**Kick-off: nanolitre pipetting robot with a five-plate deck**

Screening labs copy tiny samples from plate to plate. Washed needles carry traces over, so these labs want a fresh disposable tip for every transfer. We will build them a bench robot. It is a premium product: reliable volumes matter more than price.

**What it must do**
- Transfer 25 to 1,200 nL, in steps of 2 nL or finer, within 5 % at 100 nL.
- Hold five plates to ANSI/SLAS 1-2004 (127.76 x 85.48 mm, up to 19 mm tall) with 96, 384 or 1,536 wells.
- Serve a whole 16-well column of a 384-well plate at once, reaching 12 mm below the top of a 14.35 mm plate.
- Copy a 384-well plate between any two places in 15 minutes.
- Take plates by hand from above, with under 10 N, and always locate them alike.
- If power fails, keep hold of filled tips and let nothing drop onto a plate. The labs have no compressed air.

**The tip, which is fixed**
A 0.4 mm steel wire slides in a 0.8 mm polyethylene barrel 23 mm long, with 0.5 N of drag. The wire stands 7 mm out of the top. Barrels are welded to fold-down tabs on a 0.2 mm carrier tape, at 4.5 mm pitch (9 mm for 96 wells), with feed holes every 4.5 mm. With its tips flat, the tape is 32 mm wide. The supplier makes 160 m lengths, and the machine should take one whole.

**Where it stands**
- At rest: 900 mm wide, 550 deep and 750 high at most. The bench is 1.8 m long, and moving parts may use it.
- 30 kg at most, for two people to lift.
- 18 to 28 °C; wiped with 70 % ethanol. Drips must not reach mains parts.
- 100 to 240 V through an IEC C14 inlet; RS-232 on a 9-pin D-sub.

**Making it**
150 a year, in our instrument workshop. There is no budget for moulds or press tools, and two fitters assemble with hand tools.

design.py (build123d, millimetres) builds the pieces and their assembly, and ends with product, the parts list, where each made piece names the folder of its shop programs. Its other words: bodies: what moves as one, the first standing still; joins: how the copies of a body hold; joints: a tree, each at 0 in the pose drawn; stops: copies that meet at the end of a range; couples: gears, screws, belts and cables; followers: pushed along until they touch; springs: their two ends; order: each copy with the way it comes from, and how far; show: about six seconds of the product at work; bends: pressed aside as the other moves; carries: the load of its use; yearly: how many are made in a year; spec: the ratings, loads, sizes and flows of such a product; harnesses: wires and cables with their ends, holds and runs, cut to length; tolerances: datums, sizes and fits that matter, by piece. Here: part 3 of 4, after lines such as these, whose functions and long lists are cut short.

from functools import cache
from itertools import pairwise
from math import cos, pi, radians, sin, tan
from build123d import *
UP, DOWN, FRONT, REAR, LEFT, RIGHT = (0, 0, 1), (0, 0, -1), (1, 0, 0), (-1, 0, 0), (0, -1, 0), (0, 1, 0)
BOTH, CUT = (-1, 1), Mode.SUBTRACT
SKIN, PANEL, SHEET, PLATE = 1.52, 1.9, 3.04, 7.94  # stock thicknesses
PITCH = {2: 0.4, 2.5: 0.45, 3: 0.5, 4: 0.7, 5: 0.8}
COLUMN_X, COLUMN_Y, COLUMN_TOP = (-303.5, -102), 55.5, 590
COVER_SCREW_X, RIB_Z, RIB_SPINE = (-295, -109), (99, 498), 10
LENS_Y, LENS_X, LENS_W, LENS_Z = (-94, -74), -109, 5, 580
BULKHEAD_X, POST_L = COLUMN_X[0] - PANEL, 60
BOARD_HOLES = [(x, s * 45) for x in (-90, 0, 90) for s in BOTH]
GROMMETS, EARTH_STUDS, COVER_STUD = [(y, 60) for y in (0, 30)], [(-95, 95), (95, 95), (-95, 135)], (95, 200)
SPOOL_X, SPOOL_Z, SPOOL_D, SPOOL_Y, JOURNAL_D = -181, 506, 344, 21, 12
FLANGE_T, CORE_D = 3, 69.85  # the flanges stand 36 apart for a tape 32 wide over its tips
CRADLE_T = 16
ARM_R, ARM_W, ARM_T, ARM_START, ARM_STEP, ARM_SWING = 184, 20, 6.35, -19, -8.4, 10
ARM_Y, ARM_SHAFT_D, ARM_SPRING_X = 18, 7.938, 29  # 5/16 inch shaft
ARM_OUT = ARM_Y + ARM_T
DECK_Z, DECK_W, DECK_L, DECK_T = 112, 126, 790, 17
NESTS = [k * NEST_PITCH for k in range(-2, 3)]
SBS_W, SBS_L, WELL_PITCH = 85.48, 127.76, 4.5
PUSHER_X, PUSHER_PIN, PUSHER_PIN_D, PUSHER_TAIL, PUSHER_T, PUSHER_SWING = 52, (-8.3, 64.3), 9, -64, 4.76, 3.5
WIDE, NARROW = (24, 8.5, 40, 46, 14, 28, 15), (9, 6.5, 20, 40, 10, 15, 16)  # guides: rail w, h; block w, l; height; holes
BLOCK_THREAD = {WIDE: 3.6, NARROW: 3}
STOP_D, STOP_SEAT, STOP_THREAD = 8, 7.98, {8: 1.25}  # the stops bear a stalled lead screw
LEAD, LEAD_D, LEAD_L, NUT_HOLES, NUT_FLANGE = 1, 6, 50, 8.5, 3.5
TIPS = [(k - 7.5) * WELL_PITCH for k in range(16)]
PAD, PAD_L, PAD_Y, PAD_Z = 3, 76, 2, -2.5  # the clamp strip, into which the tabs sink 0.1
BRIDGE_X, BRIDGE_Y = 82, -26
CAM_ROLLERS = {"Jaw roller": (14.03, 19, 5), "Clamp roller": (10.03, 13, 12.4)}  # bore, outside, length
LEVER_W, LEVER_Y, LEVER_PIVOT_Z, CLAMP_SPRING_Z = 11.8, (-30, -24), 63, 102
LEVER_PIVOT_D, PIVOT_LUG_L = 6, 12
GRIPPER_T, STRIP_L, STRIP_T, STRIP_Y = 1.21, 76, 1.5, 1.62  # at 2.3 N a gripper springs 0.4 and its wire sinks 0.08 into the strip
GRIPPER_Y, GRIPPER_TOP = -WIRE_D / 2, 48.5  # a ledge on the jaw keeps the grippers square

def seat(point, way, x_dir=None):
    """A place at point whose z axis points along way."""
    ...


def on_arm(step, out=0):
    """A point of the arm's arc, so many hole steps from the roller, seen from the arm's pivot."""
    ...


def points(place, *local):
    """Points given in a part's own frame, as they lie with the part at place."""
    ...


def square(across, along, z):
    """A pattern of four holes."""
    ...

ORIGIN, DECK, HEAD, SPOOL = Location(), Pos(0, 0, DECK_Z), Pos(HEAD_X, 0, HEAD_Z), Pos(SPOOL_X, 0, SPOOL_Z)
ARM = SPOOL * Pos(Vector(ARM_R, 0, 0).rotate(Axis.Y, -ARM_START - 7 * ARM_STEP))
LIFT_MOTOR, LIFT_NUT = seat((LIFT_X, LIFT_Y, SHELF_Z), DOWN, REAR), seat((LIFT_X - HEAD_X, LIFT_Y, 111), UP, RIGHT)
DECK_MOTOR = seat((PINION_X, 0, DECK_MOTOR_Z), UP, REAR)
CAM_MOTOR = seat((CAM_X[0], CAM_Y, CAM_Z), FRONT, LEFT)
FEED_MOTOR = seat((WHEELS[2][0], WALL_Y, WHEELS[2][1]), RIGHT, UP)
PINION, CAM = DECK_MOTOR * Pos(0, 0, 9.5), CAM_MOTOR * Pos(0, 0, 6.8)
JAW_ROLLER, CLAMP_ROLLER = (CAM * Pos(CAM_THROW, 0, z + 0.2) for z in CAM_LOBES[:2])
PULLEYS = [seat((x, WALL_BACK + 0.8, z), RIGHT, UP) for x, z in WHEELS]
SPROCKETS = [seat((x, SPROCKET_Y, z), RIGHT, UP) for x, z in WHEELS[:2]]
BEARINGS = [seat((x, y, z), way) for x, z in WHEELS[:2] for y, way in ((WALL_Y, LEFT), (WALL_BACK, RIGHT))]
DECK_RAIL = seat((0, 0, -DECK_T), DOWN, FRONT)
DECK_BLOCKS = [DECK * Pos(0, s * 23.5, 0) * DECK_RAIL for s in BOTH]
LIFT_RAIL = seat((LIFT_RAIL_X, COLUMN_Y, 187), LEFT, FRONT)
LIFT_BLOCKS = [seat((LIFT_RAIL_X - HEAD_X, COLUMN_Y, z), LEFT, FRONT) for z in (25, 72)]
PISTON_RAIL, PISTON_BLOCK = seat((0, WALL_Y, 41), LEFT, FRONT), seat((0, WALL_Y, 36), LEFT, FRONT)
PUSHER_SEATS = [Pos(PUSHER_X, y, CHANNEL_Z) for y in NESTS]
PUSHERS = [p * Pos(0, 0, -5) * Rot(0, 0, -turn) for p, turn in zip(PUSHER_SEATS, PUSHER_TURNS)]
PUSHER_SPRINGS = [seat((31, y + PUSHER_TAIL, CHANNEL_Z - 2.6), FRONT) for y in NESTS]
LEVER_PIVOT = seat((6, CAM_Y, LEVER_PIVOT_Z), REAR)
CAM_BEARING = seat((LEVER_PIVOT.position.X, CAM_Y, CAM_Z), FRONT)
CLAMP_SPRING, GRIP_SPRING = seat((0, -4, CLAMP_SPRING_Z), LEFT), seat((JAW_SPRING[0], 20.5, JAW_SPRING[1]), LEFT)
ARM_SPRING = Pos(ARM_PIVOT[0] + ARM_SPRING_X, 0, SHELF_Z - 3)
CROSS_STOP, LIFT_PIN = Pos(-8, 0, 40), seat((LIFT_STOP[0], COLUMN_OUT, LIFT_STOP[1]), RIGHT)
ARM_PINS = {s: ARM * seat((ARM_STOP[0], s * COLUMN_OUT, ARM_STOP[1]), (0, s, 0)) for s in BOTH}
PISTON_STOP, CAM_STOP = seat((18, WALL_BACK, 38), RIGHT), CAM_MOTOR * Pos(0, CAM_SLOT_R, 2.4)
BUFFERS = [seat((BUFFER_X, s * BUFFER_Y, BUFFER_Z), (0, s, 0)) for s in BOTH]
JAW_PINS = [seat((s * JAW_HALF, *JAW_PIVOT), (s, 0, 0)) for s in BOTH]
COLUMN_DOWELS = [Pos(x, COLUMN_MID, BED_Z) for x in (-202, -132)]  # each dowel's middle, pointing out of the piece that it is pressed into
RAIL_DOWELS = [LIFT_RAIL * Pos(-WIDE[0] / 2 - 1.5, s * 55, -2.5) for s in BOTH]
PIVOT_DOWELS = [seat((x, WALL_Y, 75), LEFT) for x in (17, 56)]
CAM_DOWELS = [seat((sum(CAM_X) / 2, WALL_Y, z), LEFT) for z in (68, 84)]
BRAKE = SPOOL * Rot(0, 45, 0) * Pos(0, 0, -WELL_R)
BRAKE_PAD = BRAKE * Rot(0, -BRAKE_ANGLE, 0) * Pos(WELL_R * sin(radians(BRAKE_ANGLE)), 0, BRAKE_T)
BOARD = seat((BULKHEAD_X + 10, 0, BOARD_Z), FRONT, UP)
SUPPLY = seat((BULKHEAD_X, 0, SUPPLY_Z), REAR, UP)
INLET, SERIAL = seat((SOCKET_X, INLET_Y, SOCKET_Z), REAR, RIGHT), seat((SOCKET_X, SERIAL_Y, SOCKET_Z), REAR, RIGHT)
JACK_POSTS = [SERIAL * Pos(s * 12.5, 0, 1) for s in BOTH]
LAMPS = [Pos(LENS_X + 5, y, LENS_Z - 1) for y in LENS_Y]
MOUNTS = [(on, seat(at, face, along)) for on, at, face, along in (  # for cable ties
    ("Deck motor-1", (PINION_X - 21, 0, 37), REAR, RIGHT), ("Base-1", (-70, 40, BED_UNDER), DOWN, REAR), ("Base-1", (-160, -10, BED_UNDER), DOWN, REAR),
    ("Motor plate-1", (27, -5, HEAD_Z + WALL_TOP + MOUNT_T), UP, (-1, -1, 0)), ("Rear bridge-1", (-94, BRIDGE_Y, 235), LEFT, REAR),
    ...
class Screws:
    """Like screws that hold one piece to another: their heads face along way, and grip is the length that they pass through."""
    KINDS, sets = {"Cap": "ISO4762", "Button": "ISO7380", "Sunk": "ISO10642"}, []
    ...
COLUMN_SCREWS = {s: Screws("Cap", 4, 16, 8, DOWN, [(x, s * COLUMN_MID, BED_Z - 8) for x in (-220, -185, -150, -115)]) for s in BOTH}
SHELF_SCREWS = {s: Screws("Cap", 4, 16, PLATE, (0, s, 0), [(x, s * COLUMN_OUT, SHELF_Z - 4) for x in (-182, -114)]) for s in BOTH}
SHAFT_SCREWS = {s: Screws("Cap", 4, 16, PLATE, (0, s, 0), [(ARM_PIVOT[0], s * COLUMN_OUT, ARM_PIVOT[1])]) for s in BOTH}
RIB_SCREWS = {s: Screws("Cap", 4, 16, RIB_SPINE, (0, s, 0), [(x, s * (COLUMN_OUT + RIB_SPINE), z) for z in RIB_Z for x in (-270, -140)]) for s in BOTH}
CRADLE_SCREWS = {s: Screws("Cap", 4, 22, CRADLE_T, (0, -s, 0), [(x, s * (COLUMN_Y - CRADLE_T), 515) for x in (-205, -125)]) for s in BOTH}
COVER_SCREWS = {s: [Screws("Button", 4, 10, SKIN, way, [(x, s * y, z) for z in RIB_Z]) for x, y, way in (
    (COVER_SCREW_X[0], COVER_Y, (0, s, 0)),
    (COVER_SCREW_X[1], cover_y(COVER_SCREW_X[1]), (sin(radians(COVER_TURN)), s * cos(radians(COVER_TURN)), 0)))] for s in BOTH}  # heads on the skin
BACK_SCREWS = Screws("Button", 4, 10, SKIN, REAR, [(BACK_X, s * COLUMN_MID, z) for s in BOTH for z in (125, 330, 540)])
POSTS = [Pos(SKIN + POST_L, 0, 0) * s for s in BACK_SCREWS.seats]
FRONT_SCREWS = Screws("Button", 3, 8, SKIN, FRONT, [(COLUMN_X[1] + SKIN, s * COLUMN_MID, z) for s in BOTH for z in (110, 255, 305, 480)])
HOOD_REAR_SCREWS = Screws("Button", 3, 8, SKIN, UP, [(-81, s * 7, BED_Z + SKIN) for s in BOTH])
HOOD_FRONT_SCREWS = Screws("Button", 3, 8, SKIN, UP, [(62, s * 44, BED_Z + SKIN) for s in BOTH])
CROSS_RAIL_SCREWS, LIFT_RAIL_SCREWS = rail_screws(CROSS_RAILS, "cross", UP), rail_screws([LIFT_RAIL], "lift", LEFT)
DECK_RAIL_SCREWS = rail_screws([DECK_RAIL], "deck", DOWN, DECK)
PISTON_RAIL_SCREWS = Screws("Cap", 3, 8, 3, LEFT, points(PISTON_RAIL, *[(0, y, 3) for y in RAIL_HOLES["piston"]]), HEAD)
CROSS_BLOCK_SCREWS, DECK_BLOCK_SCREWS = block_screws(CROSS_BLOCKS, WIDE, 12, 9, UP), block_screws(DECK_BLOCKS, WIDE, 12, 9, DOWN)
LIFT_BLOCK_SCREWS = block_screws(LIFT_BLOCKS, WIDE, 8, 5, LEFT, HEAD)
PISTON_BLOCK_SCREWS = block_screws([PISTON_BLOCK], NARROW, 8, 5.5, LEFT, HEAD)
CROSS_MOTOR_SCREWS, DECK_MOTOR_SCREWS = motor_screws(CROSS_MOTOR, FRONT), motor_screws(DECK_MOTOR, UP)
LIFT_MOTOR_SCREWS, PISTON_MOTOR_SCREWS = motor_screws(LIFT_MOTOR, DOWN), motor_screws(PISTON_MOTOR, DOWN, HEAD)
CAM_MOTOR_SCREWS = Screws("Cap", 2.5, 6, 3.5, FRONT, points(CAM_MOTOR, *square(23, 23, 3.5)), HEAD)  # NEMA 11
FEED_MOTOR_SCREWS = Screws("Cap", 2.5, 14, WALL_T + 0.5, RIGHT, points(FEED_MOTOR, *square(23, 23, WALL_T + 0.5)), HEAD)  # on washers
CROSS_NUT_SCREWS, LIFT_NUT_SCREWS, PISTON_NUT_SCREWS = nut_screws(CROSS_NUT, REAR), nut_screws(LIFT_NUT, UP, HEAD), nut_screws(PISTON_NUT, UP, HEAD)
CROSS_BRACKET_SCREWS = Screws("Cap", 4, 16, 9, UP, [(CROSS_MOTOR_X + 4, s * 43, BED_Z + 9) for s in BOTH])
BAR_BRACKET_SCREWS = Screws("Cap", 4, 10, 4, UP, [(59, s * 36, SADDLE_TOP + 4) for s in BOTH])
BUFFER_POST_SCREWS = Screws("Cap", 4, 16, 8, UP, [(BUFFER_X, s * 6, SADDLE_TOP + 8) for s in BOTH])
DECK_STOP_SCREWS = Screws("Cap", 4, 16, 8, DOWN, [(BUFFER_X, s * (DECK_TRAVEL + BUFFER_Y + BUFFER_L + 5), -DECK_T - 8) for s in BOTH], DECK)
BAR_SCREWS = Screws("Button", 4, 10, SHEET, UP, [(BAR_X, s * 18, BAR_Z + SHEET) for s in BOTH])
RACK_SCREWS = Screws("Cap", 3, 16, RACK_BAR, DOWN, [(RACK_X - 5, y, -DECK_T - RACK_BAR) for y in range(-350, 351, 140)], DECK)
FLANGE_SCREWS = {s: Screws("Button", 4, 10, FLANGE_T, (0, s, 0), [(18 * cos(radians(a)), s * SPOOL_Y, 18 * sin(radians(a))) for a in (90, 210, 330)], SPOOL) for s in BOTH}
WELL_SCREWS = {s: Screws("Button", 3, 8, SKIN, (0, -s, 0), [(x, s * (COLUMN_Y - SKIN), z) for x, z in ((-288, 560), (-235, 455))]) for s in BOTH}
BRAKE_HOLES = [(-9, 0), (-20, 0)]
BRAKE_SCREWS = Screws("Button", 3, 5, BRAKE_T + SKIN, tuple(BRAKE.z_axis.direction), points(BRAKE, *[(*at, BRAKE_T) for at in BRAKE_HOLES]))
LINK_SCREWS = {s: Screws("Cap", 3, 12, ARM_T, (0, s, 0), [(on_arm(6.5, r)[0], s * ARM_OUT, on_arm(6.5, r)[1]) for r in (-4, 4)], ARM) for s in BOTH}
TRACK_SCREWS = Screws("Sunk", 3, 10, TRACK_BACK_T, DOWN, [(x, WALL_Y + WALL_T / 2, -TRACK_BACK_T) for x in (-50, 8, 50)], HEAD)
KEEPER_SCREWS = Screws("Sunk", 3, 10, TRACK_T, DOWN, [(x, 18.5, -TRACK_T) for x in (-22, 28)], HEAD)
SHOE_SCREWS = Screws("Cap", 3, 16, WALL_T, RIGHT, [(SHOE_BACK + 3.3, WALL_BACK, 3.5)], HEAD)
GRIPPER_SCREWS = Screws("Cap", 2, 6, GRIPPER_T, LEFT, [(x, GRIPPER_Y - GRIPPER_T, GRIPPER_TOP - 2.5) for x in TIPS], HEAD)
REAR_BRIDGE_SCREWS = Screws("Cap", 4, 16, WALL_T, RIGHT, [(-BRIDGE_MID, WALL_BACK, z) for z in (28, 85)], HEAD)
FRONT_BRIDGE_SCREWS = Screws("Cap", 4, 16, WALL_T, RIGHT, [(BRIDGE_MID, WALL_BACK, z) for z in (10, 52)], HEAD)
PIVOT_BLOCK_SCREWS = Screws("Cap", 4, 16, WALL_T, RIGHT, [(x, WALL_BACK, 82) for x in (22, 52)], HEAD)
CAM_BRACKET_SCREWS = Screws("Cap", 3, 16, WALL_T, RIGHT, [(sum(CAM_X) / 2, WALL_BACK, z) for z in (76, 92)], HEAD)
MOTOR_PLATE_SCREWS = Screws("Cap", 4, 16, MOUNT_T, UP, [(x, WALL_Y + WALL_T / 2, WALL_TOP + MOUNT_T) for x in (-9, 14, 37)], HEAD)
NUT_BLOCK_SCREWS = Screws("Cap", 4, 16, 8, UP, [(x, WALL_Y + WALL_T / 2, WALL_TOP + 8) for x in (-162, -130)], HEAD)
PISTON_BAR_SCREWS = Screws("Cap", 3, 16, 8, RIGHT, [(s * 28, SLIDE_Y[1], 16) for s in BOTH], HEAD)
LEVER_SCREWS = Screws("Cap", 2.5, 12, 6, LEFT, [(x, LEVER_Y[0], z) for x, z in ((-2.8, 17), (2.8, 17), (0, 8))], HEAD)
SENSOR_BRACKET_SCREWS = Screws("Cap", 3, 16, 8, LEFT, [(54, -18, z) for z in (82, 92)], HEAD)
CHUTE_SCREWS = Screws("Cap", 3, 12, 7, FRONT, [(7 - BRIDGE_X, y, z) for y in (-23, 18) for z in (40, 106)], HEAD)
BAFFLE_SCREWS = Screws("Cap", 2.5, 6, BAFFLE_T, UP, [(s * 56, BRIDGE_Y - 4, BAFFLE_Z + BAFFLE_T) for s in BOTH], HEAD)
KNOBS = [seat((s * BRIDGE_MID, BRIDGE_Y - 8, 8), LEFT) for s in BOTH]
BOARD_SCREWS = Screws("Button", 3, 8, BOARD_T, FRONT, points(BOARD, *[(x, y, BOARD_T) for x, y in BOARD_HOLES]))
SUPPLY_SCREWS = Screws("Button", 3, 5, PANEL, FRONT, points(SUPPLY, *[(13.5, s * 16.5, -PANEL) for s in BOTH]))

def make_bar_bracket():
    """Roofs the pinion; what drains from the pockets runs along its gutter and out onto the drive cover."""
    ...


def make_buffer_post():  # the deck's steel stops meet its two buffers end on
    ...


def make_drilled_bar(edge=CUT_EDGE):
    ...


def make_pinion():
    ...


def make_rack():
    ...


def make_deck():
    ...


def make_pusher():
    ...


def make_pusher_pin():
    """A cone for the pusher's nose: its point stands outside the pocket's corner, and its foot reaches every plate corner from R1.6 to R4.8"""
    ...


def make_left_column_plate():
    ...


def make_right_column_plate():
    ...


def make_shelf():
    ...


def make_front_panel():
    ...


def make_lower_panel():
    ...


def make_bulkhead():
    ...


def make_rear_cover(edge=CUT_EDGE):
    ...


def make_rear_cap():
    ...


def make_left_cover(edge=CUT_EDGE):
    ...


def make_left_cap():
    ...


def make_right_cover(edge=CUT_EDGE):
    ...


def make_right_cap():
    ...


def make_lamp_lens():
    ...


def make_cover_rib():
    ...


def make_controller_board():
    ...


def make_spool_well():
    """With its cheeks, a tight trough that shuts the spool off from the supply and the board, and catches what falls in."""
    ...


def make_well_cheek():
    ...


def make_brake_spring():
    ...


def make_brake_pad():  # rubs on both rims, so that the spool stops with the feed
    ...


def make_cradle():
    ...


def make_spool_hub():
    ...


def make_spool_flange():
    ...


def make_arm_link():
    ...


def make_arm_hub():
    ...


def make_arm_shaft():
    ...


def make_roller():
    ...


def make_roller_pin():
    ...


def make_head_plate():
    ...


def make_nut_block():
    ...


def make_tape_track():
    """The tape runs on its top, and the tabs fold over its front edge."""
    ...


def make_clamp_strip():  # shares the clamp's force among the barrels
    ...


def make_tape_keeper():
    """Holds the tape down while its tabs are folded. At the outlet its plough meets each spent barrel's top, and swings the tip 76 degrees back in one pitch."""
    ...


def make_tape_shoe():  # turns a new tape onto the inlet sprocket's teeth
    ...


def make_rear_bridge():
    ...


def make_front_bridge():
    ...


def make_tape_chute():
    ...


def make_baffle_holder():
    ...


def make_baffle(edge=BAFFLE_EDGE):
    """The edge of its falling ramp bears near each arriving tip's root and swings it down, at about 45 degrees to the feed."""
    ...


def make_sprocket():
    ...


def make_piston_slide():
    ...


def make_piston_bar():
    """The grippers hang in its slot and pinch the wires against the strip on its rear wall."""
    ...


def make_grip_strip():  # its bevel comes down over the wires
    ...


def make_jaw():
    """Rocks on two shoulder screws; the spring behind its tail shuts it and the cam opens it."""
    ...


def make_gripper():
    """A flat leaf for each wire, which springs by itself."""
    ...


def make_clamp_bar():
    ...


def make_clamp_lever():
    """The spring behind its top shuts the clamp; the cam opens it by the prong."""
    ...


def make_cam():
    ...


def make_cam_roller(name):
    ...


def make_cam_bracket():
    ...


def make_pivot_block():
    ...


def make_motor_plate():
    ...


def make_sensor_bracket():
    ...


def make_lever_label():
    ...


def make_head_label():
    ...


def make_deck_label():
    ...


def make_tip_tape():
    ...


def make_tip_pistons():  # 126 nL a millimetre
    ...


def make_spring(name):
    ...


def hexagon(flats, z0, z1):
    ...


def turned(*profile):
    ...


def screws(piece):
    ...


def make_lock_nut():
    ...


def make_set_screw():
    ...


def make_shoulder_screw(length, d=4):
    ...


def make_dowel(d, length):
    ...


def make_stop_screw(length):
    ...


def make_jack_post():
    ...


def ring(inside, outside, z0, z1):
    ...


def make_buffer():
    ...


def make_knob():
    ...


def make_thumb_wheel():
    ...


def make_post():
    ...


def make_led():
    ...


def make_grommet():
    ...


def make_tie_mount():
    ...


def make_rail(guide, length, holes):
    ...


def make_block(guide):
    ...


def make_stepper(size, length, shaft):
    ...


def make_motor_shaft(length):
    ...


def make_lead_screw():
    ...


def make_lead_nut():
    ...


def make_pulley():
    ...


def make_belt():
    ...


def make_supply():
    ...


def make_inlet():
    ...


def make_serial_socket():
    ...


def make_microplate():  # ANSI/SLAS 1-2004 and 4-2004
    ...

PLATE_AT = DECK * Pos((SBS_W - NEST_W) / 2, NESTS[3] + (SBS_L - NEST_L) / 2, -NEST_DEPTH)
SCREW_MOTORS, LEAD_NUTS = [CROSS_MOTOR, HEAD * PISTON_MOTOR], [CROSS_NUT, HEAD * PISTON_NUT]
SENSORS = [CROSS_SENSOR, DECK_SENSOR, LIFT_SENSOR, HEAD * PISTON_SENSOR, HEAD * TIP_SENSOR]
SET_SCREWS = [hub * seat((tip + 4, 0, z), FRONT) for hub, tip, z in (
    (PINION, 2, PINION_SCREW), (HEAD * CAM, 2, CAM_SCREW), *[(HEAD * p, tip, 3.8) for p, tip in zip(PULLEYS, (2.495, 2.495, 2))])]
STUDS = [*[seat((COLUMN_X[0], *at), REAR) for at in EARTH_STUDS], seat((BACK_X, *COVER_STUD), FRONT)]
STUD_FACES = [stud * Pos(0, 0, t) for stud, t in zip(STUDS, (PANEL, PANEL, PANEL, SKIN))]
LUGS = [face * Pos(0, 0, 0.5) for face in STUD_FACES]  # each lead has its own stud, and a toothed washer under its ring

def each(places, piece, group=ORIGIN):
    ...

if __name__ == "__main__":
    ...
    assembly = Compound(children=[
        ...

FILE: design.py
        *each(DECK_BLOCKS, make_block(WIDE)),  # Deck carriage
        DECK_MOTOR * make_stepper(42, 48, 5),  # Deck motor-1
        DECK_MOTOR * make_motor_shaft(20),  # Deck motor shaft-1
        PINION * make_pinion(),  # Pinion-1
        ORIGIN * make_bar_bracket(),  # Bar bracket-1
        ORIGIN * make_drilled_bar(),  # Drilled bar-1
        DECK * make_deck(),  # Deck-1
        DECK * DECK_RAIL * make_rail(WIDE, 784, "deck"),  # Deck rail-1
        DECK * make_rack(),  # Rack-1
        ORIGIN * make_buffer_post(),  # Buffer post-1
        *each(BUFFERS, make_buffer()),  # Deck buffer
        *each(DECK_STOP_SCREWS.seats, ring(4.3, 10, -8, 0), DECK),  # Deck stop
        *each(PUSHERS, make_pusher(), DECK),  # Pusher
        *each([p * Pos(*PUSHER_PIN, PUSHER_T) for p in PUSHERS], make_pusher_pin(), DECK),  # Pusher pin
        *each([p * Rot(180, 0, 0) for p in PUSHER_SEATS], make_shoulder_screw(5), DECK),  # Pusher pivot
        *each(PUSHER_SPRINGS[:3] + PUSHER_SPRINGS[4:], make_spring("Pusher spring"), DECK),  # Pusher spring
        DECK * PUSHER_SPRINGS[3] * make_spring("Loaded pusher spring"),  # Loaded pusher spring-1
        *each([seat((0, s * DECK_L / 2, -9.5), (0, s, 0), FRONT) for s in BOTH], make_deck_label(), DECK),  # Deck label
        PLATE_AT * make_microplate(),  # Microplate-1
        ORIGIN * make_left_column_plate(),  # Left column plate-1
        ORIGIN * make_right_column_plate(),  # Right column plate-1
        ORIGIN * make_shelf(),  # Shelf-1
        LIFT_RAIL * make_rail(WIDE, 130, "lift"),  # Lift rail-1
        *each(LIFT_BLOCKS, make_block(WIDE), HEAD),  # Lift carriage
        *each(SCREW_MOTORS, make_stepper(42, 34, LEAD_D)),  # Screw motor
        *each(SCREW_MOTORS, make_lead_screw()),  # Lead screw
        *each(LEAD_NUTS, make_lead_nut()),  # Lead nut
        LIFT_MOTOR * make_stepper(42, 22, LEAD_D),  # Lift motor-1
        LIFT_MOTOR * make_lead_screw(),  # Lift screw-1
        HEAD * LIFT_NUT * make_lead_nut(),  # Lift nut-1
        *each(SENSORS, turned((0, -25), (2.5, -25), (2.5, 0), (0, 0))),  # Optical sensor
        *each([s * Pos(0, 0, z) for s, z in zip(SENSORS, (-16, -19, -6, -8.5, -19.5))], hexagon(7, 0, 2.5) - Cylinder(2.5, 8)),  # Sensor nut
        CROSS_STOP * make_dowel(STOP_D, 40),  # Stop pin-1
        *each([LIFT_PIN, *ARM_PINS.values()], make_stop_screw(45)),  # Stop screw
        *each([p * Pos(0, 0, -5) for p in COLUMN_DOWELS + RAIL_DOWELS + [HEAD * h for h in PIVOT_DOWELS + CAM_DOWELS]], make_dowel(3, 10)),  # Dowel
        *each(SET_SCREWS, make_set_screw()),  # Set screw
        ORIGIN * make_front_panel(),  # Front panel-1
        ORIGIN * make_lower_panel(),  # Lower panel-1
        ORIGIN * make_bulkhead(),  # Bulkhead-1
        *each(POSTS, make_post()),  # Cover post
        ORIGIN * make_rear_cover(),  # Rear cover-1
        ORIGIN * make_rear_cap(),  # Rear cap-1
        *each([Pos(0, 0, z) * Rot(turn, 0, 0) for turn in (180, 0) for z in RIB_Z], make_cover_rib()),  # Cover rib
        ORIGIN * make_left_cover(),  # Left cover-1
        ORIGIN * make_left_cap(),  # Left cap-1
        ORIGIN * make_right_cover(),  # Right cover-1
        ORIGIN * make_right_cap(),  # Right cap-1
        *each([Pos(LENS_X, y, LENS_Z) for y in LENS_Y], make_lamp_lens()),  # Lamp lens
        *each(LAMPS, make_led()),  # Status lamp
        BOARD * make_controller_board(),  # Controller board-1
        *each([Pos(x, y, -10) for x, y in BOARD_HOLES], turned((1.5, 0), (2.1, 0), (2.1, 10), (1.5, 10)), BOARD),  # Board standoff
        SUPPLY * make_supply(),  # Power supply-1
        INLET * make_inlet(),  # Mains inlet-1
        SERIAL * make_serial_socket(),  # Serial socket-1
        *each(JACK_POSTS, make_jack_post()),  # Jack post
        *each([s * Pos(0, 0, -1 - PANEL) * Rot(180, 0, 90) for s in JACK_POSTS], make_lock_nut()),  # Socket nut
        *each([seat((BULKHEAD_X, *g), FRONT) for g in GROMMETS], make_grommet()),  # Grommet
        *each([place for _, place in MOUNTS], make_tie_mount()),  # Tie mount
        *each(STUDS, turned((0, 0), (2, 0), (2, 12), (0, 12))),  # Earth stud
        *each(STUD_FACES, turned((2.15, 0), (4, 0), (4, 0.5), (2.15, 0.5))),  # Toothed washer
        *each(LUGS, hexagon(7, 0, 3.2) - Cylinder(2, 8)),  # Earth nut
        *each([Pos(0, s * (COLUMN_Y - CRADLE_T / 2), 0) for s in BOTH], make_cradle(), SPOOL),  # Cradle
        SPOOL * make_spool_well(),  # Spool well-1
        *each([Pos(0, s * (COLUMN_Y - SKIN / 2), 0) for s in BOTH], make_well_cheek(), SPOOL),  # Well cheek
        BRAKE * make_brake_spring(),  # Brake spring-1
        BRAKE_PAD * make_brake_pad(),  # Brake pad-1
        *each([seat((*at, -SKIN), DOWN) for at in BRAKE_HOLES], ring(3, 6.3, 0, 1.5) + ring(3, 4.2, -0.9, 0), BRAKE),  # Brake nut
        SPOOL * make_spool_hub(),  # Spool hub-1
        *each([Pos(0, s * (SPOOL_Y - FLANGE_T / 2), 0) for s in BOTH], make_spool_flange(), SPOOL),  # Spool flange
        ARM * make_arm_hub(),  # Arm hub-1
        *each([Pos(0, s * (ARM_Y + ARM_T / 2), 0) for s in BOTH], make_arm_link(), ARM),  # Arm link
        ARM * Rot(90, 0, 0) * make_arm_shaft(),  # Arm shaft-1
        *each([seat((0, s * (ARM_OUT + 0.22), 0), (0, s, 0), DOWN) for s in BOTH], turned((3, 0), (6, 0), (6, 0.7), (3, 0.7)) - Pos(5, 0, 0) * Box(10, 5.2, 2), ARM),  # Shaft clip
        ARM * seat((on_arm(0)[0], 0, on_arm(0)[1]), RIGHT) * make_roller(),  # Roller-1
        *each([seat((on_arm(0)[0], s * ARM_OUT, on_arm(0)[1]), (0, s, 0)) for s in BOTH], make_roller_pin(), ARM),  # Roller pin
        ARM_SPRING * make_spring("Arm spring"),  # Arm spring-1
        HEAD * make_head_plate(),  # Head plate-1
        HEAD * make_nut_block(),  # Nut block-1
        HEAD * make_tape_track(),  # Tape track-1
        HEAD * Pos(0, PAD_Y, PAD_Z) * make_clamp_strip(),  # Clamp strip-1
        HEAD * make_tape_keeper(),  # Tape keeper-1
        HEAD * make_tape_shoe(),  # Tape shoe-1
        HEAD * make_rear_bridge(),  # Rear bridge-1
        HEAD * make_front_bridge(),  # Front bridge-1
        HEAD * make_tape_chute(),  # Tape chute-1
        *each([Pos(0, BRIDGE_Y - 4, 0) * Rot(0, 0, turn) for turn in (180, 0)], make_baffle_holder(), HEAD),  # Baffle holder
        *each(KNOBS, make_knob(), HEAD),  # Thumb screw
        HEAD * make_baffle(),  # Baffle-1
        *each(SPROCKETS, make_sprocket(), HEAD),  # Sprocket
        HEAD * SPROCKETS[0] * Rot(180, 0, 0) * make_thumb_wheel(),  # Thumb wheel-1
        *each(BEARINGS, turned((3.52, -3.2), (5, -3.2), (5, 0), (5.8, 0), (5.8, 0.8), (3.52, 0.8)), HEAD),  # Bearing outer ring
        *each(BEARINGS, turned((2.5, -3.2), (3.5, -3.2), (3.5, 0.8), (2.5, 0.8)), HEAD),  # Bearing inner ring
        *each(PULLEYS, make_pulley(), HEAD),  # Pulley
        HEAD * make_belt(),  # Belt-1
        HEAD * CAM_MOTOR * make_stepper(28, 52, 5),  # Cam motor-1
        HEAD * CAM_MOTOR * make_motor_shaft(20),  # Cam motor shaft-1
        HEAD * FEED_MOTOR * make_stepper(28, 41, 5),  # Feed motor-1
        HEAD * FEED_MOTOR * make_motor_shaft(20),  # Feed motor shaft-1
        *each([s * Pos(0, 0, -0.5) for s in FEED_MOTOR_SCREWS.seats], ring(2.7, 6, 0, 0.5), HEAD),  # Motor washer
        HEAD * PISTON_RAIL * make_rail(NARROW, 58, "piston"),  # Piston rail-1
        HEAD * PISTON_BLOCK * make_block(NARROW),  # Piston carriage-1
        HEAD * make_piston_slide(),  # Piston slide-1
        HEAD * PISTON_STOP * make_stop_screw(25),  # Stroke pin-1
        HEAD * make_piston_bar(),  # Piston bar-1
        HEAD * Pos(0, STRIP_Y, 9) * make_grip_strip(),  # Grip strip-1
        HEAD * make_jaw(),  # Jaw-1
        *each(JAW_PINS, make_shoulder_screw(8), HEAD),  # Jaw pin
        *each([Pos(x, GRIPPER_Y, 0) for x in TIPS], make_gripper(), HEAD),  # Gripper
        HEAD * GRIP_SPRING * make_spring("Jaw spring"),  # Jaw spring-1
        HEAD * make_clamp_bar(),  # Clamp bar-1
        HEAD * make_clamp_lever(),  # Clamp lever-1
        HEAD * LEVER_PIVOT * make_shoulder_screw(12, LEVER_PIVOT_D),  # Lever pivot-1
        HEAD * CLAMP_SPRING * make_spring("Clamp spring"),  # Clamp spring-1
        HEAD * CAM * make_cam(),  # Cam-1
        HEAD * JAW_ROLLER * make_cam_roller("Jaw roller"),  # Jaw roller-1
        HEAD * CLAMP_ROLLER * make_cam_roller("Clamp roller"),  # Clamp roller-1
        HEAD * CAM_BEARING * ring(10.04, 14, 0, 5),  # Cam bearing outer ring-1
        HEAD * CAM_BEARING * ring(7, 10, 0, 5),  # Cam bearing inner ring-1
        HEAD * CAM_STOP * make_dowel(2.5, 6),  # Cam pin-1
        HEAD * make_cam_bracket(),  # Cam bracket-1

        HEAD * make_pivot_block(),  # Pivot block-1
        HEAD * make_motor_plate(),  # Motor plate-1
        HEAD * make_sensor_bracket(),  # Sensor bracket-1
        HEAD * seat((0, LEVER_Y[0], 65), LEFT, FRONT) * make_lever_label(),  # Lever label-1
        HEAD * seat((24, -24, 81.5), LEFT, FRONT) * make_head_label(),  # Head label-1
        HEAD * make_tip_tape(),  # Tip tape-1
        HEAD * make_tip_pistons(),  # Tip pistons-1
        *screws("Cap screw M2x6"),  # Cap screw M2x6
        *screws("Cap screw M2.5x6"),  # Cap screw M2.5x6
        *screws("Cap screw M2.5x12"),  # Cap screw M2.5x12
        *screws("Cap screw M2.5x14"),  # Cap screw M2.5x14
        *screws("Cap screw M3x8"),  # Cap screw M3x8
        *screws("Cap screw M3x12"),  # Cap screw M3x12
        *screws("Cap screw M3x16"),  # Cap screw M3x16
        *screws("Cap screw M4x10"),  # Cap screw M4x10
        *screws("Cap screw M4x16"),  # Cap screw M4x16
        *screws("Cap screw M4x22"),  # Cap screw M4x22
        *screws("Button screw M3x5"),  # Button screw M3x5
        *screws("Button screw M3x8"),  # Button screw M3x8
        *screws("Button screw M4x10"),  # Button screw M4x10
        *screws("Sunk screw M3x10"),  # Sunk screw M3x10
    ])


def copies(piece, *numbers):
    """The names of these copies; one number is a count."""
    return [f"{piece}-{n}" for n in (numbers if numbers[1:] else range(1, numbers[0] + 1))]


def heads(*sets):
    return [name for s in sets for name in s.copies]


def made(material, finish, *names, **more):
    return {name: {"folder": name.lower().replace(" ", "_"), "material": material, "finish": finish, **more} for name in names}


def unit(bought, material, finish, grams, *threads, **more):
    return {"bought": bought, "material": material, "finish": finish, "grams": grams, "threads": list(threads), **more}


def male(d, z0, z1, pitch=None):
    return {"male": True, "d": d, "pitch": pitch or PITCH[d], "from": [0, 0, z0], "to": [0, 0, z1]}


def tapped(d, depth, at, pitch=None):
    return [{"male": False, "d": d, "pitch": pitch or PITCH[d], "from": [x, y, z], "to": [x, y, z - depth]} for x, y, z in at]


def put(names, way=None, travel=40):
    names = [names] if isinstance(names, str) else names
    return {"put": names, "from": way, "travel": travel} if way else {"put": names}


def group(name, *steps):
    return {"group": name, "steps": list(steps)}


def joint(name, kind, on, moves, place, axis, travel=None, **more):
    return {"name": name, "type": kind, "on": on, "moves": moves, "at": place.position, "axis": axis, **({"range": travel} if travel else {}), **more}


def turns(travel, lead=LEAD):
    """The lead screw's angle for a travel along its own axis."""
    return -360 * travel / lead


AL, AL_SHEET, STAINLESS, STEEL, ACETAL = "aluminium 6061-T6", "aluminium 5052-H32", "stainless steel 303", "stainless steel 304", "acetal (POM)"
BLACK, WHITE, TEAL, GREY = "#1c1c20 anodised", "#e9e7e3 paint", "#17909e paint", "#4a4f58 paint"
SCREW_MOTOR = "NEMA 17 lead screw stepper motor, 34 mm, 1 A, 0.25 Nm, screw Tr6x1 x 50"
LIFT_DRIVE = "NEMA 17 lead screw stepper motor, 22 mm, 1 A, 0.13 Nm, screw Tr6x4 P1 x 50, with spring-loaded nut of 15 N mm drag"
DECK_STEPPER, FEED_STEPPER = "NEMA 17 stepper motor, 48 mm, 0.9 degrees, 1 A, 0.4 Nm", "NEMA 11 stepper motor, 41 mm, 1 A, 0.12 Nm"
CAM_STEPPER, SPIGOT_BEARING = "NEMA 11 planetary geared stepper motor 18:1, 52 mm, 1 A, 0.9 Nm", "ball bearing 687ZZ, 7 x 14 x 5"
BEARING, TIP_TAPE = "flanged ball bearing MF105ZZ, 5 x 10 x 4", "disposable 1.2 ul piston tips on carrier tape, pitch 4.5"
WIDE_HOLES, NEMA17_HOLES = tapped(3, BLOCK_THREAD[WIDE], square(*WIDE[5:], WIDE[4])), tapped(3, 4.5, square(31, 31, 0))
NEMA11_HOLES = tapped(2.5, 4.5, square(23, 23, 0))
FIVE = range(1, len(NESTS) + 1)
COLUMN_12 = -PLATE_AT.position.Y + WELL_PITCH / 2  # deck travel that brings a well column under the tips

PIECES = {
    **made("aluminium A356", GREY, "Base"),
    **made(AL, "aluminium", "Deck", "Shelf", "Left column plate", "Right column plate", "Cover rib", "Spool hub", "Piston bar", "Jaw"),
    **made(AL, BLACK, "Cross bracket", "Saddle", "Bar bracket", "Buffer post", "Arm hub", "Arm link", "Head plate", "Nut block", "Rear bridge", "Front bridge",
           "Baffle holder", "Piston slide", "Clamp lever", "Cam bracket", "Pivot block", "Motor plate", "Sensor bracket", "Pusher"),
    **made(AL, "#6b6e72 anodised", "Tape track", "Tape keeper", "Clamp bar"),
    **made(AL_SHEET, TEAL, "Drive cover", "Front cheek", "Rear cheek", "Front panel", "Lower panel", "Rear cover", "Rear cap", "Spool well", "Well cheek"),
    **made(AL_SHEET, WHITE, "Left cover", "Left cap", "Right cover", "Right cap"),
    **made("ABS", "#4a4f58 plastic", "Spool flange"),
    **made("felt", "grey felt", "Brake pad"),
    **made(AL_SHEET, "aluminium", "Bulkhead"),
    **made(STEEL, "stainless steel", "Drilled bar"),
    **made("stainless spring steel 301", "stainless steel", "Baffle", "Gripper"),
    **made("stainless spring steel 301", "stainless steel", "Brake spring", flexible=True),
    **made(STAINLESS, "stainless steel", "Rack", "Pusher pin", "Arm shaft", "Roller pin", "Sprocket"),
    **made("brass C360", "brass", "Pinion", "Cam"),
    **made(ACETAL, "black plastic", "Cradle", "Roller", "Tape chute", "Tape shoe", *CAM_ROLLERS),
    **made("PC", "clear", "Lamp lens"),
    **made("rubber PU", "black rubber", "Grip strip", "Clamp strip"),
    **made("PET", "#f0b90b plastic", "Lever label", "Head label", "Deck label"),
    **made("FR4", "green plastic", "Controller board"),
    **made(STEEL, "stainless steel", "Pusher spring", "Loaded pusher spring", "Arm spring"),
    **made("spring steel", "blackened steel", "Clamp spring", "Jaw spring"),
    "Tip tape": unit(TIP_TAPE, "HDPE", "white plastic", 0.4, flexible=True),  # the barrels are HDPE and the tape is coated PET
    "Tip pistons": unit(TIP_TAPE, STEEL, "stainless steel", 0.5, flexible=True),
    "Microplate": unit("384-well microplate", "PP", "white plastic", 55, prop=True),
    "Foot": unit("rubber foot 22 x 8 with M5 stud", "rubber", "black rubber", 6, male(5, 0, 8)),
    "Deck buffer": unit("rubber buffer 10 x 8 with M4 stud", "rubber", "black rubber", 2, male(4, 0, -10)),
    "Deck stop": unit("round spacer 10 x 4.3 x 8", "stainless steel", "stainless steel", 4),
    "Cross rail": unit("linear guide rail MGWR12 x 70", "steel", "steel", 105),
    "Lift rail": unit("linear guide rail MGWR12 x 130", "steel", "steel", 195),
    "Deck rail": unit("linear guide rail MGWR12 x 784", "steel", "steel", 1165),
    "Piston rail": unit("linear guide rail MGNR9 x 58", "steel", "steel", 22),
    **{f"{axis} carriage": unit("linear ball guide block MGW12C", "steel", "steel", 71, *WIDE_HOLES) for axis in ("Cross", "Deck", "Lift")},
    "Piston carriage": unit("linear ball guide block MGN9H", "steel", "steel", 26, *tapped(3, BLOCK_THREAD[NARROW], square(*NARROW[5:], NARROW[4]))),
    "Deck motor": unit(DECK_STEPPER, "steel", "#77777a paint", 350, *NEMA17_HOLES),
    "Deck motor shaft": unit(DECK_STEPPER, "steel", "steel", 7),
    "Screw motor": unit(SCREW_MOTOR, "steel", "#77777a paint", 215, *NEMA17_HOLES),
    "Lead screw": unit(SCREW_MOTOR, "stainless steel", "stainless steel", 16, male(LEAD_D, 2, LEAD_L, LEAD)),
    "Lead nut": unit("preloaded flanged lead nut Tr6x1", "phosphor bronze", "bronze", 10, *tapped(LEAD_D, 12, [(0, 0, NUT_FLANGE)], LEAD)),
    "Lift motor": unit(LIFT_DRIVE, "steel", "#77777a paint", 130, *NEMA17_HOLES),
    "Lift screw": unit(LIFT_DRIVE, "stainless steel", "stainless steel", 16, male(LEAD_D, 2, LEAD_L, LEAD)),
    "Lift nut": unit(LIFT_DRIVE, "phosphor bronze", "bronze", 10, *tapped(LEAD_D, 12, [(0, 0, NUT_FLANGE)], LEAD)),
    "Cam motor": unit(CAM_STEPPER, "steel", "#34343c paint", 160, *NEMA11_HOLES),
    "Cam motor shaft": unit(CAM_STEPPER, "steel", "steel", 6),
    "Feed motor": unit(FEED_STEPPER, "steel", "#34343c paint", 145, *NEMA11_HOLES),
    "Feed motor shaft": unit(FEED_STEPPER, "steel", "steel", 6),
    "Optical sensor": unit("optical proximity sensor M5 x 25, 24 V 0.3 W, NPN", "stainless steel", "stainless steel", 4, male(5, 0, -25, 0.5)),
    "Sensor nut": unit("thin lock nut M5 x 0.5", "stainless steel", "stainless steel", 0.5, *tapped(5, 2.5, [(0, 0, 2.5)], 0.5)),
    "Bearing outer ring": unit(BEARING, "steel", "steel", 1),
    "Bearing inner ring": unit(BEARING, "steel", "steel", 0.5),
    "Cam bearing outer ring": unit(SPIGOT_BEARING, "steel", "steel", 2),
    "Cam bearing inner ring": unit(SPIGOT_BEARING, "steel", "steel", 1),
    "Pulley": unit("timing pulley GT2, 20 teeth, bore 5", "aluminium", "aluminium", 6, {"male": False, "d": 3, "pitch": 0.5, "from": [8, 0, 3.8], "to": [2.5, 0, 3.8]}),
    "Belt": unit("timing belt GT2 360 x 6", "rubber", "black rubber", 4),
    "Thumb screw": unit("knurled thumb screw M3 x 14, red head", "aluminium", "#b3262c anodised", 2, male(3, 0, -14)),
    "Thumb wheel": unit("knurled thumb screw DIN 464 M5 x 8, thread lock", "stainless steel", "stainless steel", 15, male(5, 0, -8)),
    "Pusher pivot": unit("shoulder screw 4 x 5, M3, thread lock", "stainless steel", "stainless steel", 1.5, male(3, 0, -4.5)),
    "Lever pivot": unit("shoulder screw ISO 7379 6 x 12, M5, thread lock", "stainless steel", "stainless steel", 6.5, male(5, 0, -9.5)),
    "Cover post": unit("hexagon spacer M4 x 60, 6 across flats, male-female", "steel", "zinc steel", 14, male(4, 0, -9), *tapped(4, 11, [(0, 0, POST_L)])),
    "Tie mount": unit("self-adhesive cable tie mount 12.5 x 12.5", "PA6", "black plastic", 0.3),
    "Toothed washer": unit("toothed lock washer DIN 6798 A 4.3", "spring steel", "zinc steel", 0.1),
    "Grommet": unit("rubber grommet for a 12 mm hole, bore 8", "rubber", "black rubber", 1),
    "Power supply": unit("enclosed power supply 100-240 V to 24 V 100 W, with terminal cover", "aluminium", "aluminium", 340,
                         *tapped(3, -4.1, [(SUPPLY.inverse() * s * Pos(0, 0, -PANEL)).position for s in SUPPLY_SCREWS.seats])),
    "Mains inlet": unit("snap-in mains inlet IEC C14 with fuse T3.15A and two-pole switch, 250 V", "PA6", "black plastic", 35),
    "Serial socket": unit("D-sub 9 panel socket, solder cups", "steel", "zinc steel", 8),
    "Jack post": unit("D-sub jack post, 4-40 UNC inside, M3 x 8 stud", "steel", "zinc steel", 1, male(3, 0, -8)),
    "Status lamp": {"bought": "LED 3"},
    "Stop pin": unit("hardened dowel pin ISO 8734 8 x 40", "bearing steel 100Cr6", "steel", 16),
    "Stop screw": {"bought": "ISO4017 M8x45"},
    "Stroke pin": {"bought": "ISO4017 M8x25"},
    "Jaw pin": unit("shoulder screw 4 x 8, M3, thread lock", "stainless steel", "stainless steel", 2, male(3, 0, -4.5)),
    "Dowel": {"bought": "ISO2338 3x10"},
    "Motor washer": {"bought": "ISO7089 M2.5"},
    "Brake nut": {"bought": "CLINCH M3"},
    "Cam pin": {"bought": "ISO2338 2.5x6"},
    "Set screw": {"bought": "ISO4026 M3x4"},  # set with thread lock, as are the screws through acetal
    "Socket nut": {"bought": "ISO10511 M3"},
    "Shaft clip": {"bought": "DIN6799 6"},
    "Board standoff": {"bought": "STANDOFF M3x10"},
    "Earth stud": {"bought": "STUD M4x12"},
    "Earth nut": {"bought": "ISO4032 M4"},
    **{s.piece: {"bought": f"{Screws.KINDS[s.kind]} M{s.d}x{s.length}", "finish": "stainless steel"} for s in Screws.sets},
}

BODIES = {
    "frame": ["Base-1"],
    "saddle": ["Saddle-1", *copies("Cross carriage", 2), *copies("Deck carriage", 2), "Deck motor-1", "Bar bracket-1", "Drilled bar-1", "Lead nut-1",
               "Optical sensor-2", "Sensor nut-2", "Tie mount-1", "Buffer post-1", *copies("Deck buffer", 2),
               *heads(CROSS_BLOCK_SCREWS, DECK_BLOCK_SCREWS, DECK_MOTOR_SCREWS, CROSS_NUT_SCREWS, BAR_BRACKET_SCREWS, BAR_SCREWS, BUFFER_POST_SCREWS)],
    "pinion": ["Pinion-1", "Deck motor shaft-1", "Set screw-1"],
    "deck": ["Deck-1", "Deck rail-1", "Rack-1", *copies("Pusher pivot", 5), *copies("Pusher spring", 4), "Loaded pusher spring-1", *copies("Deck label", 2),
             *copies("Deck stop", 2), *heads(DECK_RAIL_SCREWS, RACK_SCREWS, DECK_STOP_SCREWS)],
    **{f"pusher {n}": [f"Pusher-{n}", f"Pusher pin-{n}"] for n in FIVE},
    "plate": ["Microplate-1"],
    "cross screw": ["Lead screw-1"], "lift screw": ["Lift screw-1"], "piston screw": ["Lead screw-2"],
    "head": ["Head plate-1", "Nut block-1", "Lift nut-1", *copies("Lift carriage", 2), "Tape track-1", "Rear bridge-1", "Front bridge-1", "Tape chute-1",
             *copies("Baffle holder", 2), *copies("Thumb screw", 2), "Baffle-1", *copies("Bearing outer ring", 4), "Belt-1", "Cam motor-1", "Feed motor-1", "Clamp strip-1", "Tape keeper-1",
             "Screw motor-2", "Piston rail-1", "Stroke pin-1", "Lever pivot-1", "Clamp spring-1", "Cam pin-1", "Cam bracket-1", "Pivot block-1", "Motor plate-1",
             "Sensor bracket-1", "Head label-1", *copies("Optical sensor", 4, 5), *copies("Sensor nut", 4, 5), *copies("Tie mount", 4, 5),
             "Tape shoe-1", "Cam bearing outer ring-1", *copies("Motor washer", 4), *copies("Dowel", 5, 6, 7, 8),
             *heads(PISTON_RAIL_SCREWS, LIFT_BLOCK_SCREWS, PISTON_MOTOR_SCREWS, CAM_MOTOR_SCREWS, FEED_MOTOR_SCREWS, LIFT_NUT_SCREWS, TRACK_SCREWS,
                    REAR_BRIDGE_SCREWS, FRONT_BRIDGE_SCREWS, PIVOT_BLOCK_SCREWS, CAM_BRACKET_SCREWS, MOTOR_PLATE_SCREWS, NUT_BLOCK_SCREWS,
                    SENSOR_BRACKET_SCREWS, CHUTE_SCREWS, BAFFLE_SCREWS, KEEPER_SCREWS, SHOE_SCREWS)],
    "slide": ["Piston slide-1", "Piston carriage-1", "Piston bar-1", "Grip strip-1", "Lead nut-2", "Jaw spring-1",
              *heads(PISTON_BLOCK_SCREWS, PISTON_NUT_SCREWS, PISTON_BAR_SCREWS)],
    "jaw": ["Jaw-1", *copies("Jaw pin", 2), *copies("Gripper", 16), *heads(GRIPPER_SCREWS)],
    "clamp": ["Clamp lever-1", "Clamp bar-1", "Lever label-1", *heads(LEVER_SCREWS)],
    "cam": ["Cam-1", "Cam motor shaft-1", "Set screw-2", "Cam bearing inner ring-1"],
    "jaw roller": ["Jaw roller-1"], "clamp roller": ["Clamp roller-1"],
    "inlet sprocket": ["Sprocket-1", "Thumb wheel-1", *copies("Bearing inner ring", 1, 2), "Pulley-1", "Set screw-3"],
    "outlet sprocket": ["Sprocket-2", *copies("Bearing inner ring", 3, 4), "Pulley-2", "Set screw-4"],
    "feed pulley": ["Pulley-3", "Feed motor shaft-1", "Set screw-5"],
    "tape": ["Tip tape-1"], "pistons": ["Tip pistons-1"],
    "spool": ["Spool hub-1", *copies("Spool flange", 2), *heads(*FLANGE_SCREWS.values())],
    "arm": ["Arm hub-1", *copies("Arm link", 2), *copies("Roller pin", 2), *heads(*LINK_SCREWS.values())],
    "roller": ["Roller-1"],
}

HEAD_STEPS = [
    put("Head plate-1"), put(copies("Dowel", 5, 6, 7, 8), LEFT, 10), put(copies("Lift carriage", 2), RIGHT), LIFT_BLOCK_SCREWS.step,
    put("Piston rail-1", LEFT), PISTON_RAIL_SCREWS.step,
    *[put([f"Bearing outer ring-{n}", f"Bearing inner ring-{n}"], LEFT if n % 2 else RIGHT, 10) for n in range(1, 5)],
    put(copies("Sprocket", 2), LEFT, 60), put("Thumb wheel-1", LEFT, 12),
    put(["Feed motor-1", "Feed motor shaft-1"], LEFT), put(copies("Motor washer", 4), RIGHT, 10), FEED_MOTOR_SCREWS.step,
    group("jaw", put("Jaw-1"), *[put(gripper, LEFT, 10) for gripper in copies("Gripper", 16)], GRIPPER_SCREWS.step),
    group("slide", put("Piston slide-1"), put("Piston carriage-1", RIGHT), PISTON_BLOCK_SCREWS.step, put("Lead nut-2", UP), PISTON_NUT_SCREWS.step,
          put("Jaw spring-1", LEFT), put("@jaw", LEFT), put("Jaw pin-1", REAR, 15), put("Jaw pin-2", FRONT, 15),
          group("piston bar", put("Piston bar-1"), put("Grip strip-1", DOWN)), put("@piston bar", DOWN), PISTON_BAR_SCREWS.step),
    put("@slide", UP, 110), put("Stroke pin-1", RIGHT),
    group("pivot", put("Pivot block-1"), put(["Cam bearing outer ring-1", "Cam bearing inner ring-1"], REAR, 10)),
    group("clamp", put("Clamp lever-1"), put("Clamp bar-1", RIGHT), LEVER_SCREWS.step, put("@pivot", FRONT), put("Lever pivot-1", REAR, 25),
          put(["Lever label-1", "Head label-1"], LEFT, 10)),
    group("cam drive", put("Cam bracket-1"), put("Cam pin-1", FRONT, 10), put(["Cam motor-1", "Cam motor shaft-1"], REAR), CAM_MOTOR_SCREWS.step,
          put("Cam-1", FRONT), put("Set screw-2", LEFT, 10), put("Optical sensor-4", REAR), put("Sensor nut-4", REAR),
          put("Jaw roller-1", FRONT), put("Clamp roller-1", FRONT), put("@clamp", FRONT)),
    put("@cam drive", LEFT, 70), CAM_BRACKET_SCREWS.step, PIVOT_BLOCK_SCREWS.step,
    group("piston drive", put("Motor plate-1"), put(["Screw motor-2", "Lead screw-2"], UP, 60), PISTON_MOTOR_SCREWS.step, put("Clamp spring-1", LEFT)),
    put("@piston drive", UP, 60), MOTOR_PLATE_SCREWS.step,  # each of the three lead screws is turned into its nut
    put("Sensor bracket-1", LEFT), SENSOR_BRACKET_SCREWS.step, put("Optical sensor-5", UP, 20), put("Sensor nut-5", UP, 10),
    group("track", put("Tape track-1"), put("Clamp strip-1", LEFT), put("Tape keeper-1", UP), KEEPER_SCREWS.step), put("@track", DOWN), TRACK_SCREWS.step,
    put("Tape shoe-1", REAR, 15), SHOE_SCREWS.step,
    group("inlet", put("Rear bridge-1"), put("Tape chute-1", FRONT), CHUTE_SCREWS.step), put("@inlet", LEFT, 70), REAR_BRIDGE_SCREWS.step,
    put("Front bridge-1", FRONT), FRONT_BRIDGE_SCREWS.step,
    group("baffle", put("Baffle-1"), put(copies("Baffle holder", 2), DOWN), BAFFLE_SCREWS.step), put("@baffle", LEFT), put(copies("Thumb screw", 2), LEFT, 15),
    {"put": ["Tip tape-1", "Tip pistons-1"], "in_place": "threaded"},  # it phases the sprockets before their pulleys are locked
    put(copies("Pulley", 3), RIGHT, 20), put(copies("Set screw", 3, 4, 5), UP, 8), {"put": ["Belt-1"], "in_place": "wound"},  # it goes on with its pulleys
    put("Nut block-1", UP), NUT_BLOCK_SCREWS.step, put("Lift nut-1", UP), LIFT_NUT_SCREWS.step, put("Tie mount-4", UP), put("Tie mount-5", LEFT),
]

ORDER = [
    put("Base-1"), put(["Stop pin-1", *copies("Dowel", 2)], UP), put(copies("Foot", 4), DOWN, 12), put(copies("Tie mount", 2, 3), DOWN), put("Tie mount-13", UP),
    put(copies("Cross rail", 2), UP), CROSS_RAIL_SCREWS.step, put(copies("Cross carriage", 2), REAR, 70),
    group("drive cover", put("Drive cover-1"), put(["Front cheek-1", "Rear cheek-1"], DOWN)),
    put("@drive cover", UP, 50), HOOD_REAR_SCREWS.step, HOOD_FRONT_SCREWS.step,
    group("saddle", put("Saddle-1"), put(copies("Deck carriage", 2), UP), DECK_BLOCK_SCREWS.step, put(["Deck motor-1", "Deck motor shaft-1"], DOWN),
          DECK_MOTOR_SCREWS.step, put("Pinion-1", UP), put("Set screw-1", REAR, 8), put("Lead nut-1", REAR), CROSS_NUT_SCREWS.step, put("Optical sensor-2", DOWN),
          put("Sensor nut-2", DOWN, 12), put("Tie mount-1", REAR, 10)),
    put("@saddle", UP, 70), CROSS_BLOCK_SCREWS.step, put("Bar bracket-1", UP), BAR_BRACKET_SCREWS.step,
    put("Buffer post-1", UP), BUFFER_POST_SCREWS.step, put("Deck buffer-1", LEFT, 12), put("Deck buffer-2", RIGHT, 12),
    group("cross drive", put("Cross bracket-1"), put(["Screw motor-1", "Lead screw-1"], REAR, 60), CROSS_MOTOR_SCREWS.step, put("Optical sensor-1", REAR),
          put("Sensor nut-1", FRONT)),
    put("@cross drive", REAR, 50), CROSS_BRACKET_SCREWS.step,
    group("right plate", put("Right column plate-1"), put(copies("Dowel", 3, 4), LEFT, 10), put("Lift rail-1", LEFT), LIFT_RAIL_SCREWS.step),
    put("@right plate", UP), COLUMN_SCREWS[1].step,
    group("head", *HEAD_STEPS), put("@head", UP, 110), put("Stop screw-1", RIGHT, 50),
    group("lift drive", put("Shelf-1"), put(["Lift motor-1", "Lift screw-1"], UP, 60), LIFT_MOTOR_SCREWS.step, put("Optical sensor-3", UP),
          put("Sensor nut-3", DOWN)),
    put("@lift drive", UP, 60), SHELF_SCREWS[1].step, put("Arm spring-1", UP), put("Cradle-2", LEFT), CRADLE_SCREWS[1].step,
    group("arm", put("Arm hub-1"), group("left link", put("Arm link-1"), put("Roller pin-1", LEFT)), put("@left link", LEFT), LINK_SCREWS[-1].step,
          put("Roller-1", RIGHT), group("right link", put("Arm link-2"), put("Roller pin-2", RIGHT)), put("@right link", RIGHT), LINK_SCREWS[1].step,
          put("Arm shaft-1", LEFT, 100), put(copies("Shaft clip", 2), UP, 15)),
    put("@arm", UP), SHAFT_SCREWS[1].step,
    group("left plate", put("Left column plate-1"), put("Cradle-1", RIGHT), CRADLE_SCREWS[-1].step),
    put("@left plate", UP, 550), COLUMN_SCREWS[-1].step, SHELF_SCREWS[-1].step, SHAFT_SCREWS[-1].step, put("Stop screw-2", LEFT, 50), put("Stop screw-3", RIGHT, 50),
    put(copies("Tie mount", 6, 7, 8), RIGHT, 10), put(copies("Tie mount", 10, 11), LEFT),
    group("electrics", put("Bulkhead-1"), put(copies("Board standoff", 6), REAR, 12), put(copies("Earth stud", 3), FRONT, 15),
          put(copies("Toothed washer", 3), REAR, 15), put(copies("Earth nut", 3), REAR, 15), put(copies("Grommet", 2), FRONT, 10),
          put("Power supply-1", REAR), SUPPLY_SCREWS.step, put(["Mains inlet-1", "Serial socket-1", *copies("Tie mount", 12, 14, 15)], REAR, 25),
          put(copies("Jack post", 2), REAR, 10), put(copies("Socket nut", 2), FRONT, 10), put("Controller board-1", FRONT), BOARD_SCREWS.step),
    put("@electrics", REAR), put(copies("Cover post", 6), REAR, 12),
    group("spool well", put("Spool well-1"), put("Well cheek-1", LEFT), put("Well cheek-2", RIGHT), put(copies("Brake nut", 2), (-1, 0, -1), 10),
          put("Brake spring-1", UP), BRAKE_SCREWS.step, put("Brake pad-1", UP)),
    put("@spool well", (-1, 0, 1), 380), *[s.step for s in WELL_SCREWS.values()],
    put("Lower panel-1", FRONT, 220), put("Front panel-1", FRONT, 220), FRONT_SCREWS.step,
    put(copies("Cover rib", 1, 2), LEFT), RIB_SCREWS[-1].step, put(copies("Cover rib", 3, 4), RIGHT), RIB_SCREWS[1].step,
    group("rear cover", put("Rear cover-1"), put("Rear cap-1", UP), put("Earth stud-4", REAR, 15), put("Toothed washer-4", FRONT, 15), put("Earth nut-4", FRONT, 15)),
    put("@rear cover", REAR, 80), BACK_SCREWS.step,
    group("left cover", put("Left cover-1"), put("Left cap-1", UP), put(copies("Lamp lens", 2), UP), put(copies("Status lamp", 2), DOWN, 10), put("Tie mount-9", RIGHT, 10)),
    put("@left cover", LEFT, 100), *[s.step for s in COVER_SCREWS[-1]],
    group("right cover", put("Right cover-1"), put("Right cap-1", UP)), put("@right cover", RIGHT, 100), *[s.step for s in COVER_SCREWS[1]],
    group("deck", put("Deck-1"), put("Deck rail-1", DOWN), DECK_RAIL_SCREWS.step, put("Rack-1", DOWN), RACK_SCREWS.step,
          put([*copies("Pusher spring", 4), "Loaded pusher spring-1"], FRONT),
          *[step for n in FIVE for step in (group(f"pusher {n}", put(f"Pusher-{n}"), put(f"Pusher pin-{n}", UP, 10)), put(f"@pusher {n}", DOWN))],
          put(copies("Pusher pivot", 5), DOWN, 15), put("Deck label-1", LEFT, 10), put("Deck label-2", RIGHT, 10)),
    put("@deck", LEFT, 450), put(copies("Deck stop", 2), DOWN, 12), DECK_STOP_SCREWS.step, put("Drilled bar-1", FRONT), BAR_SCREWS.step,
    group("spool", put("Spool hub-1"), put("Spool flange-1", LEFT), FLANGE_SCREWS[-1].step, put("Spool flange-2", RIGHT), FLANGE_SCREWS[1].step),
    put("@spool", UP, 270), put("Microplate-1", UP),
]


def end(on, at, out, row, by="lead", pitch=1.1):
    return {"on": on, "by": by, "at": at, "out": out, "row": row, "pitch": pitch}


def tie(n, bundle):
    place = MOUNTS[n - 1][1]
    return {"tie": f"Tie mount-{n}", "at": points(place, (0, 0, 3.4 + bundle / 2))[0], "along": place.x_axis.direction}
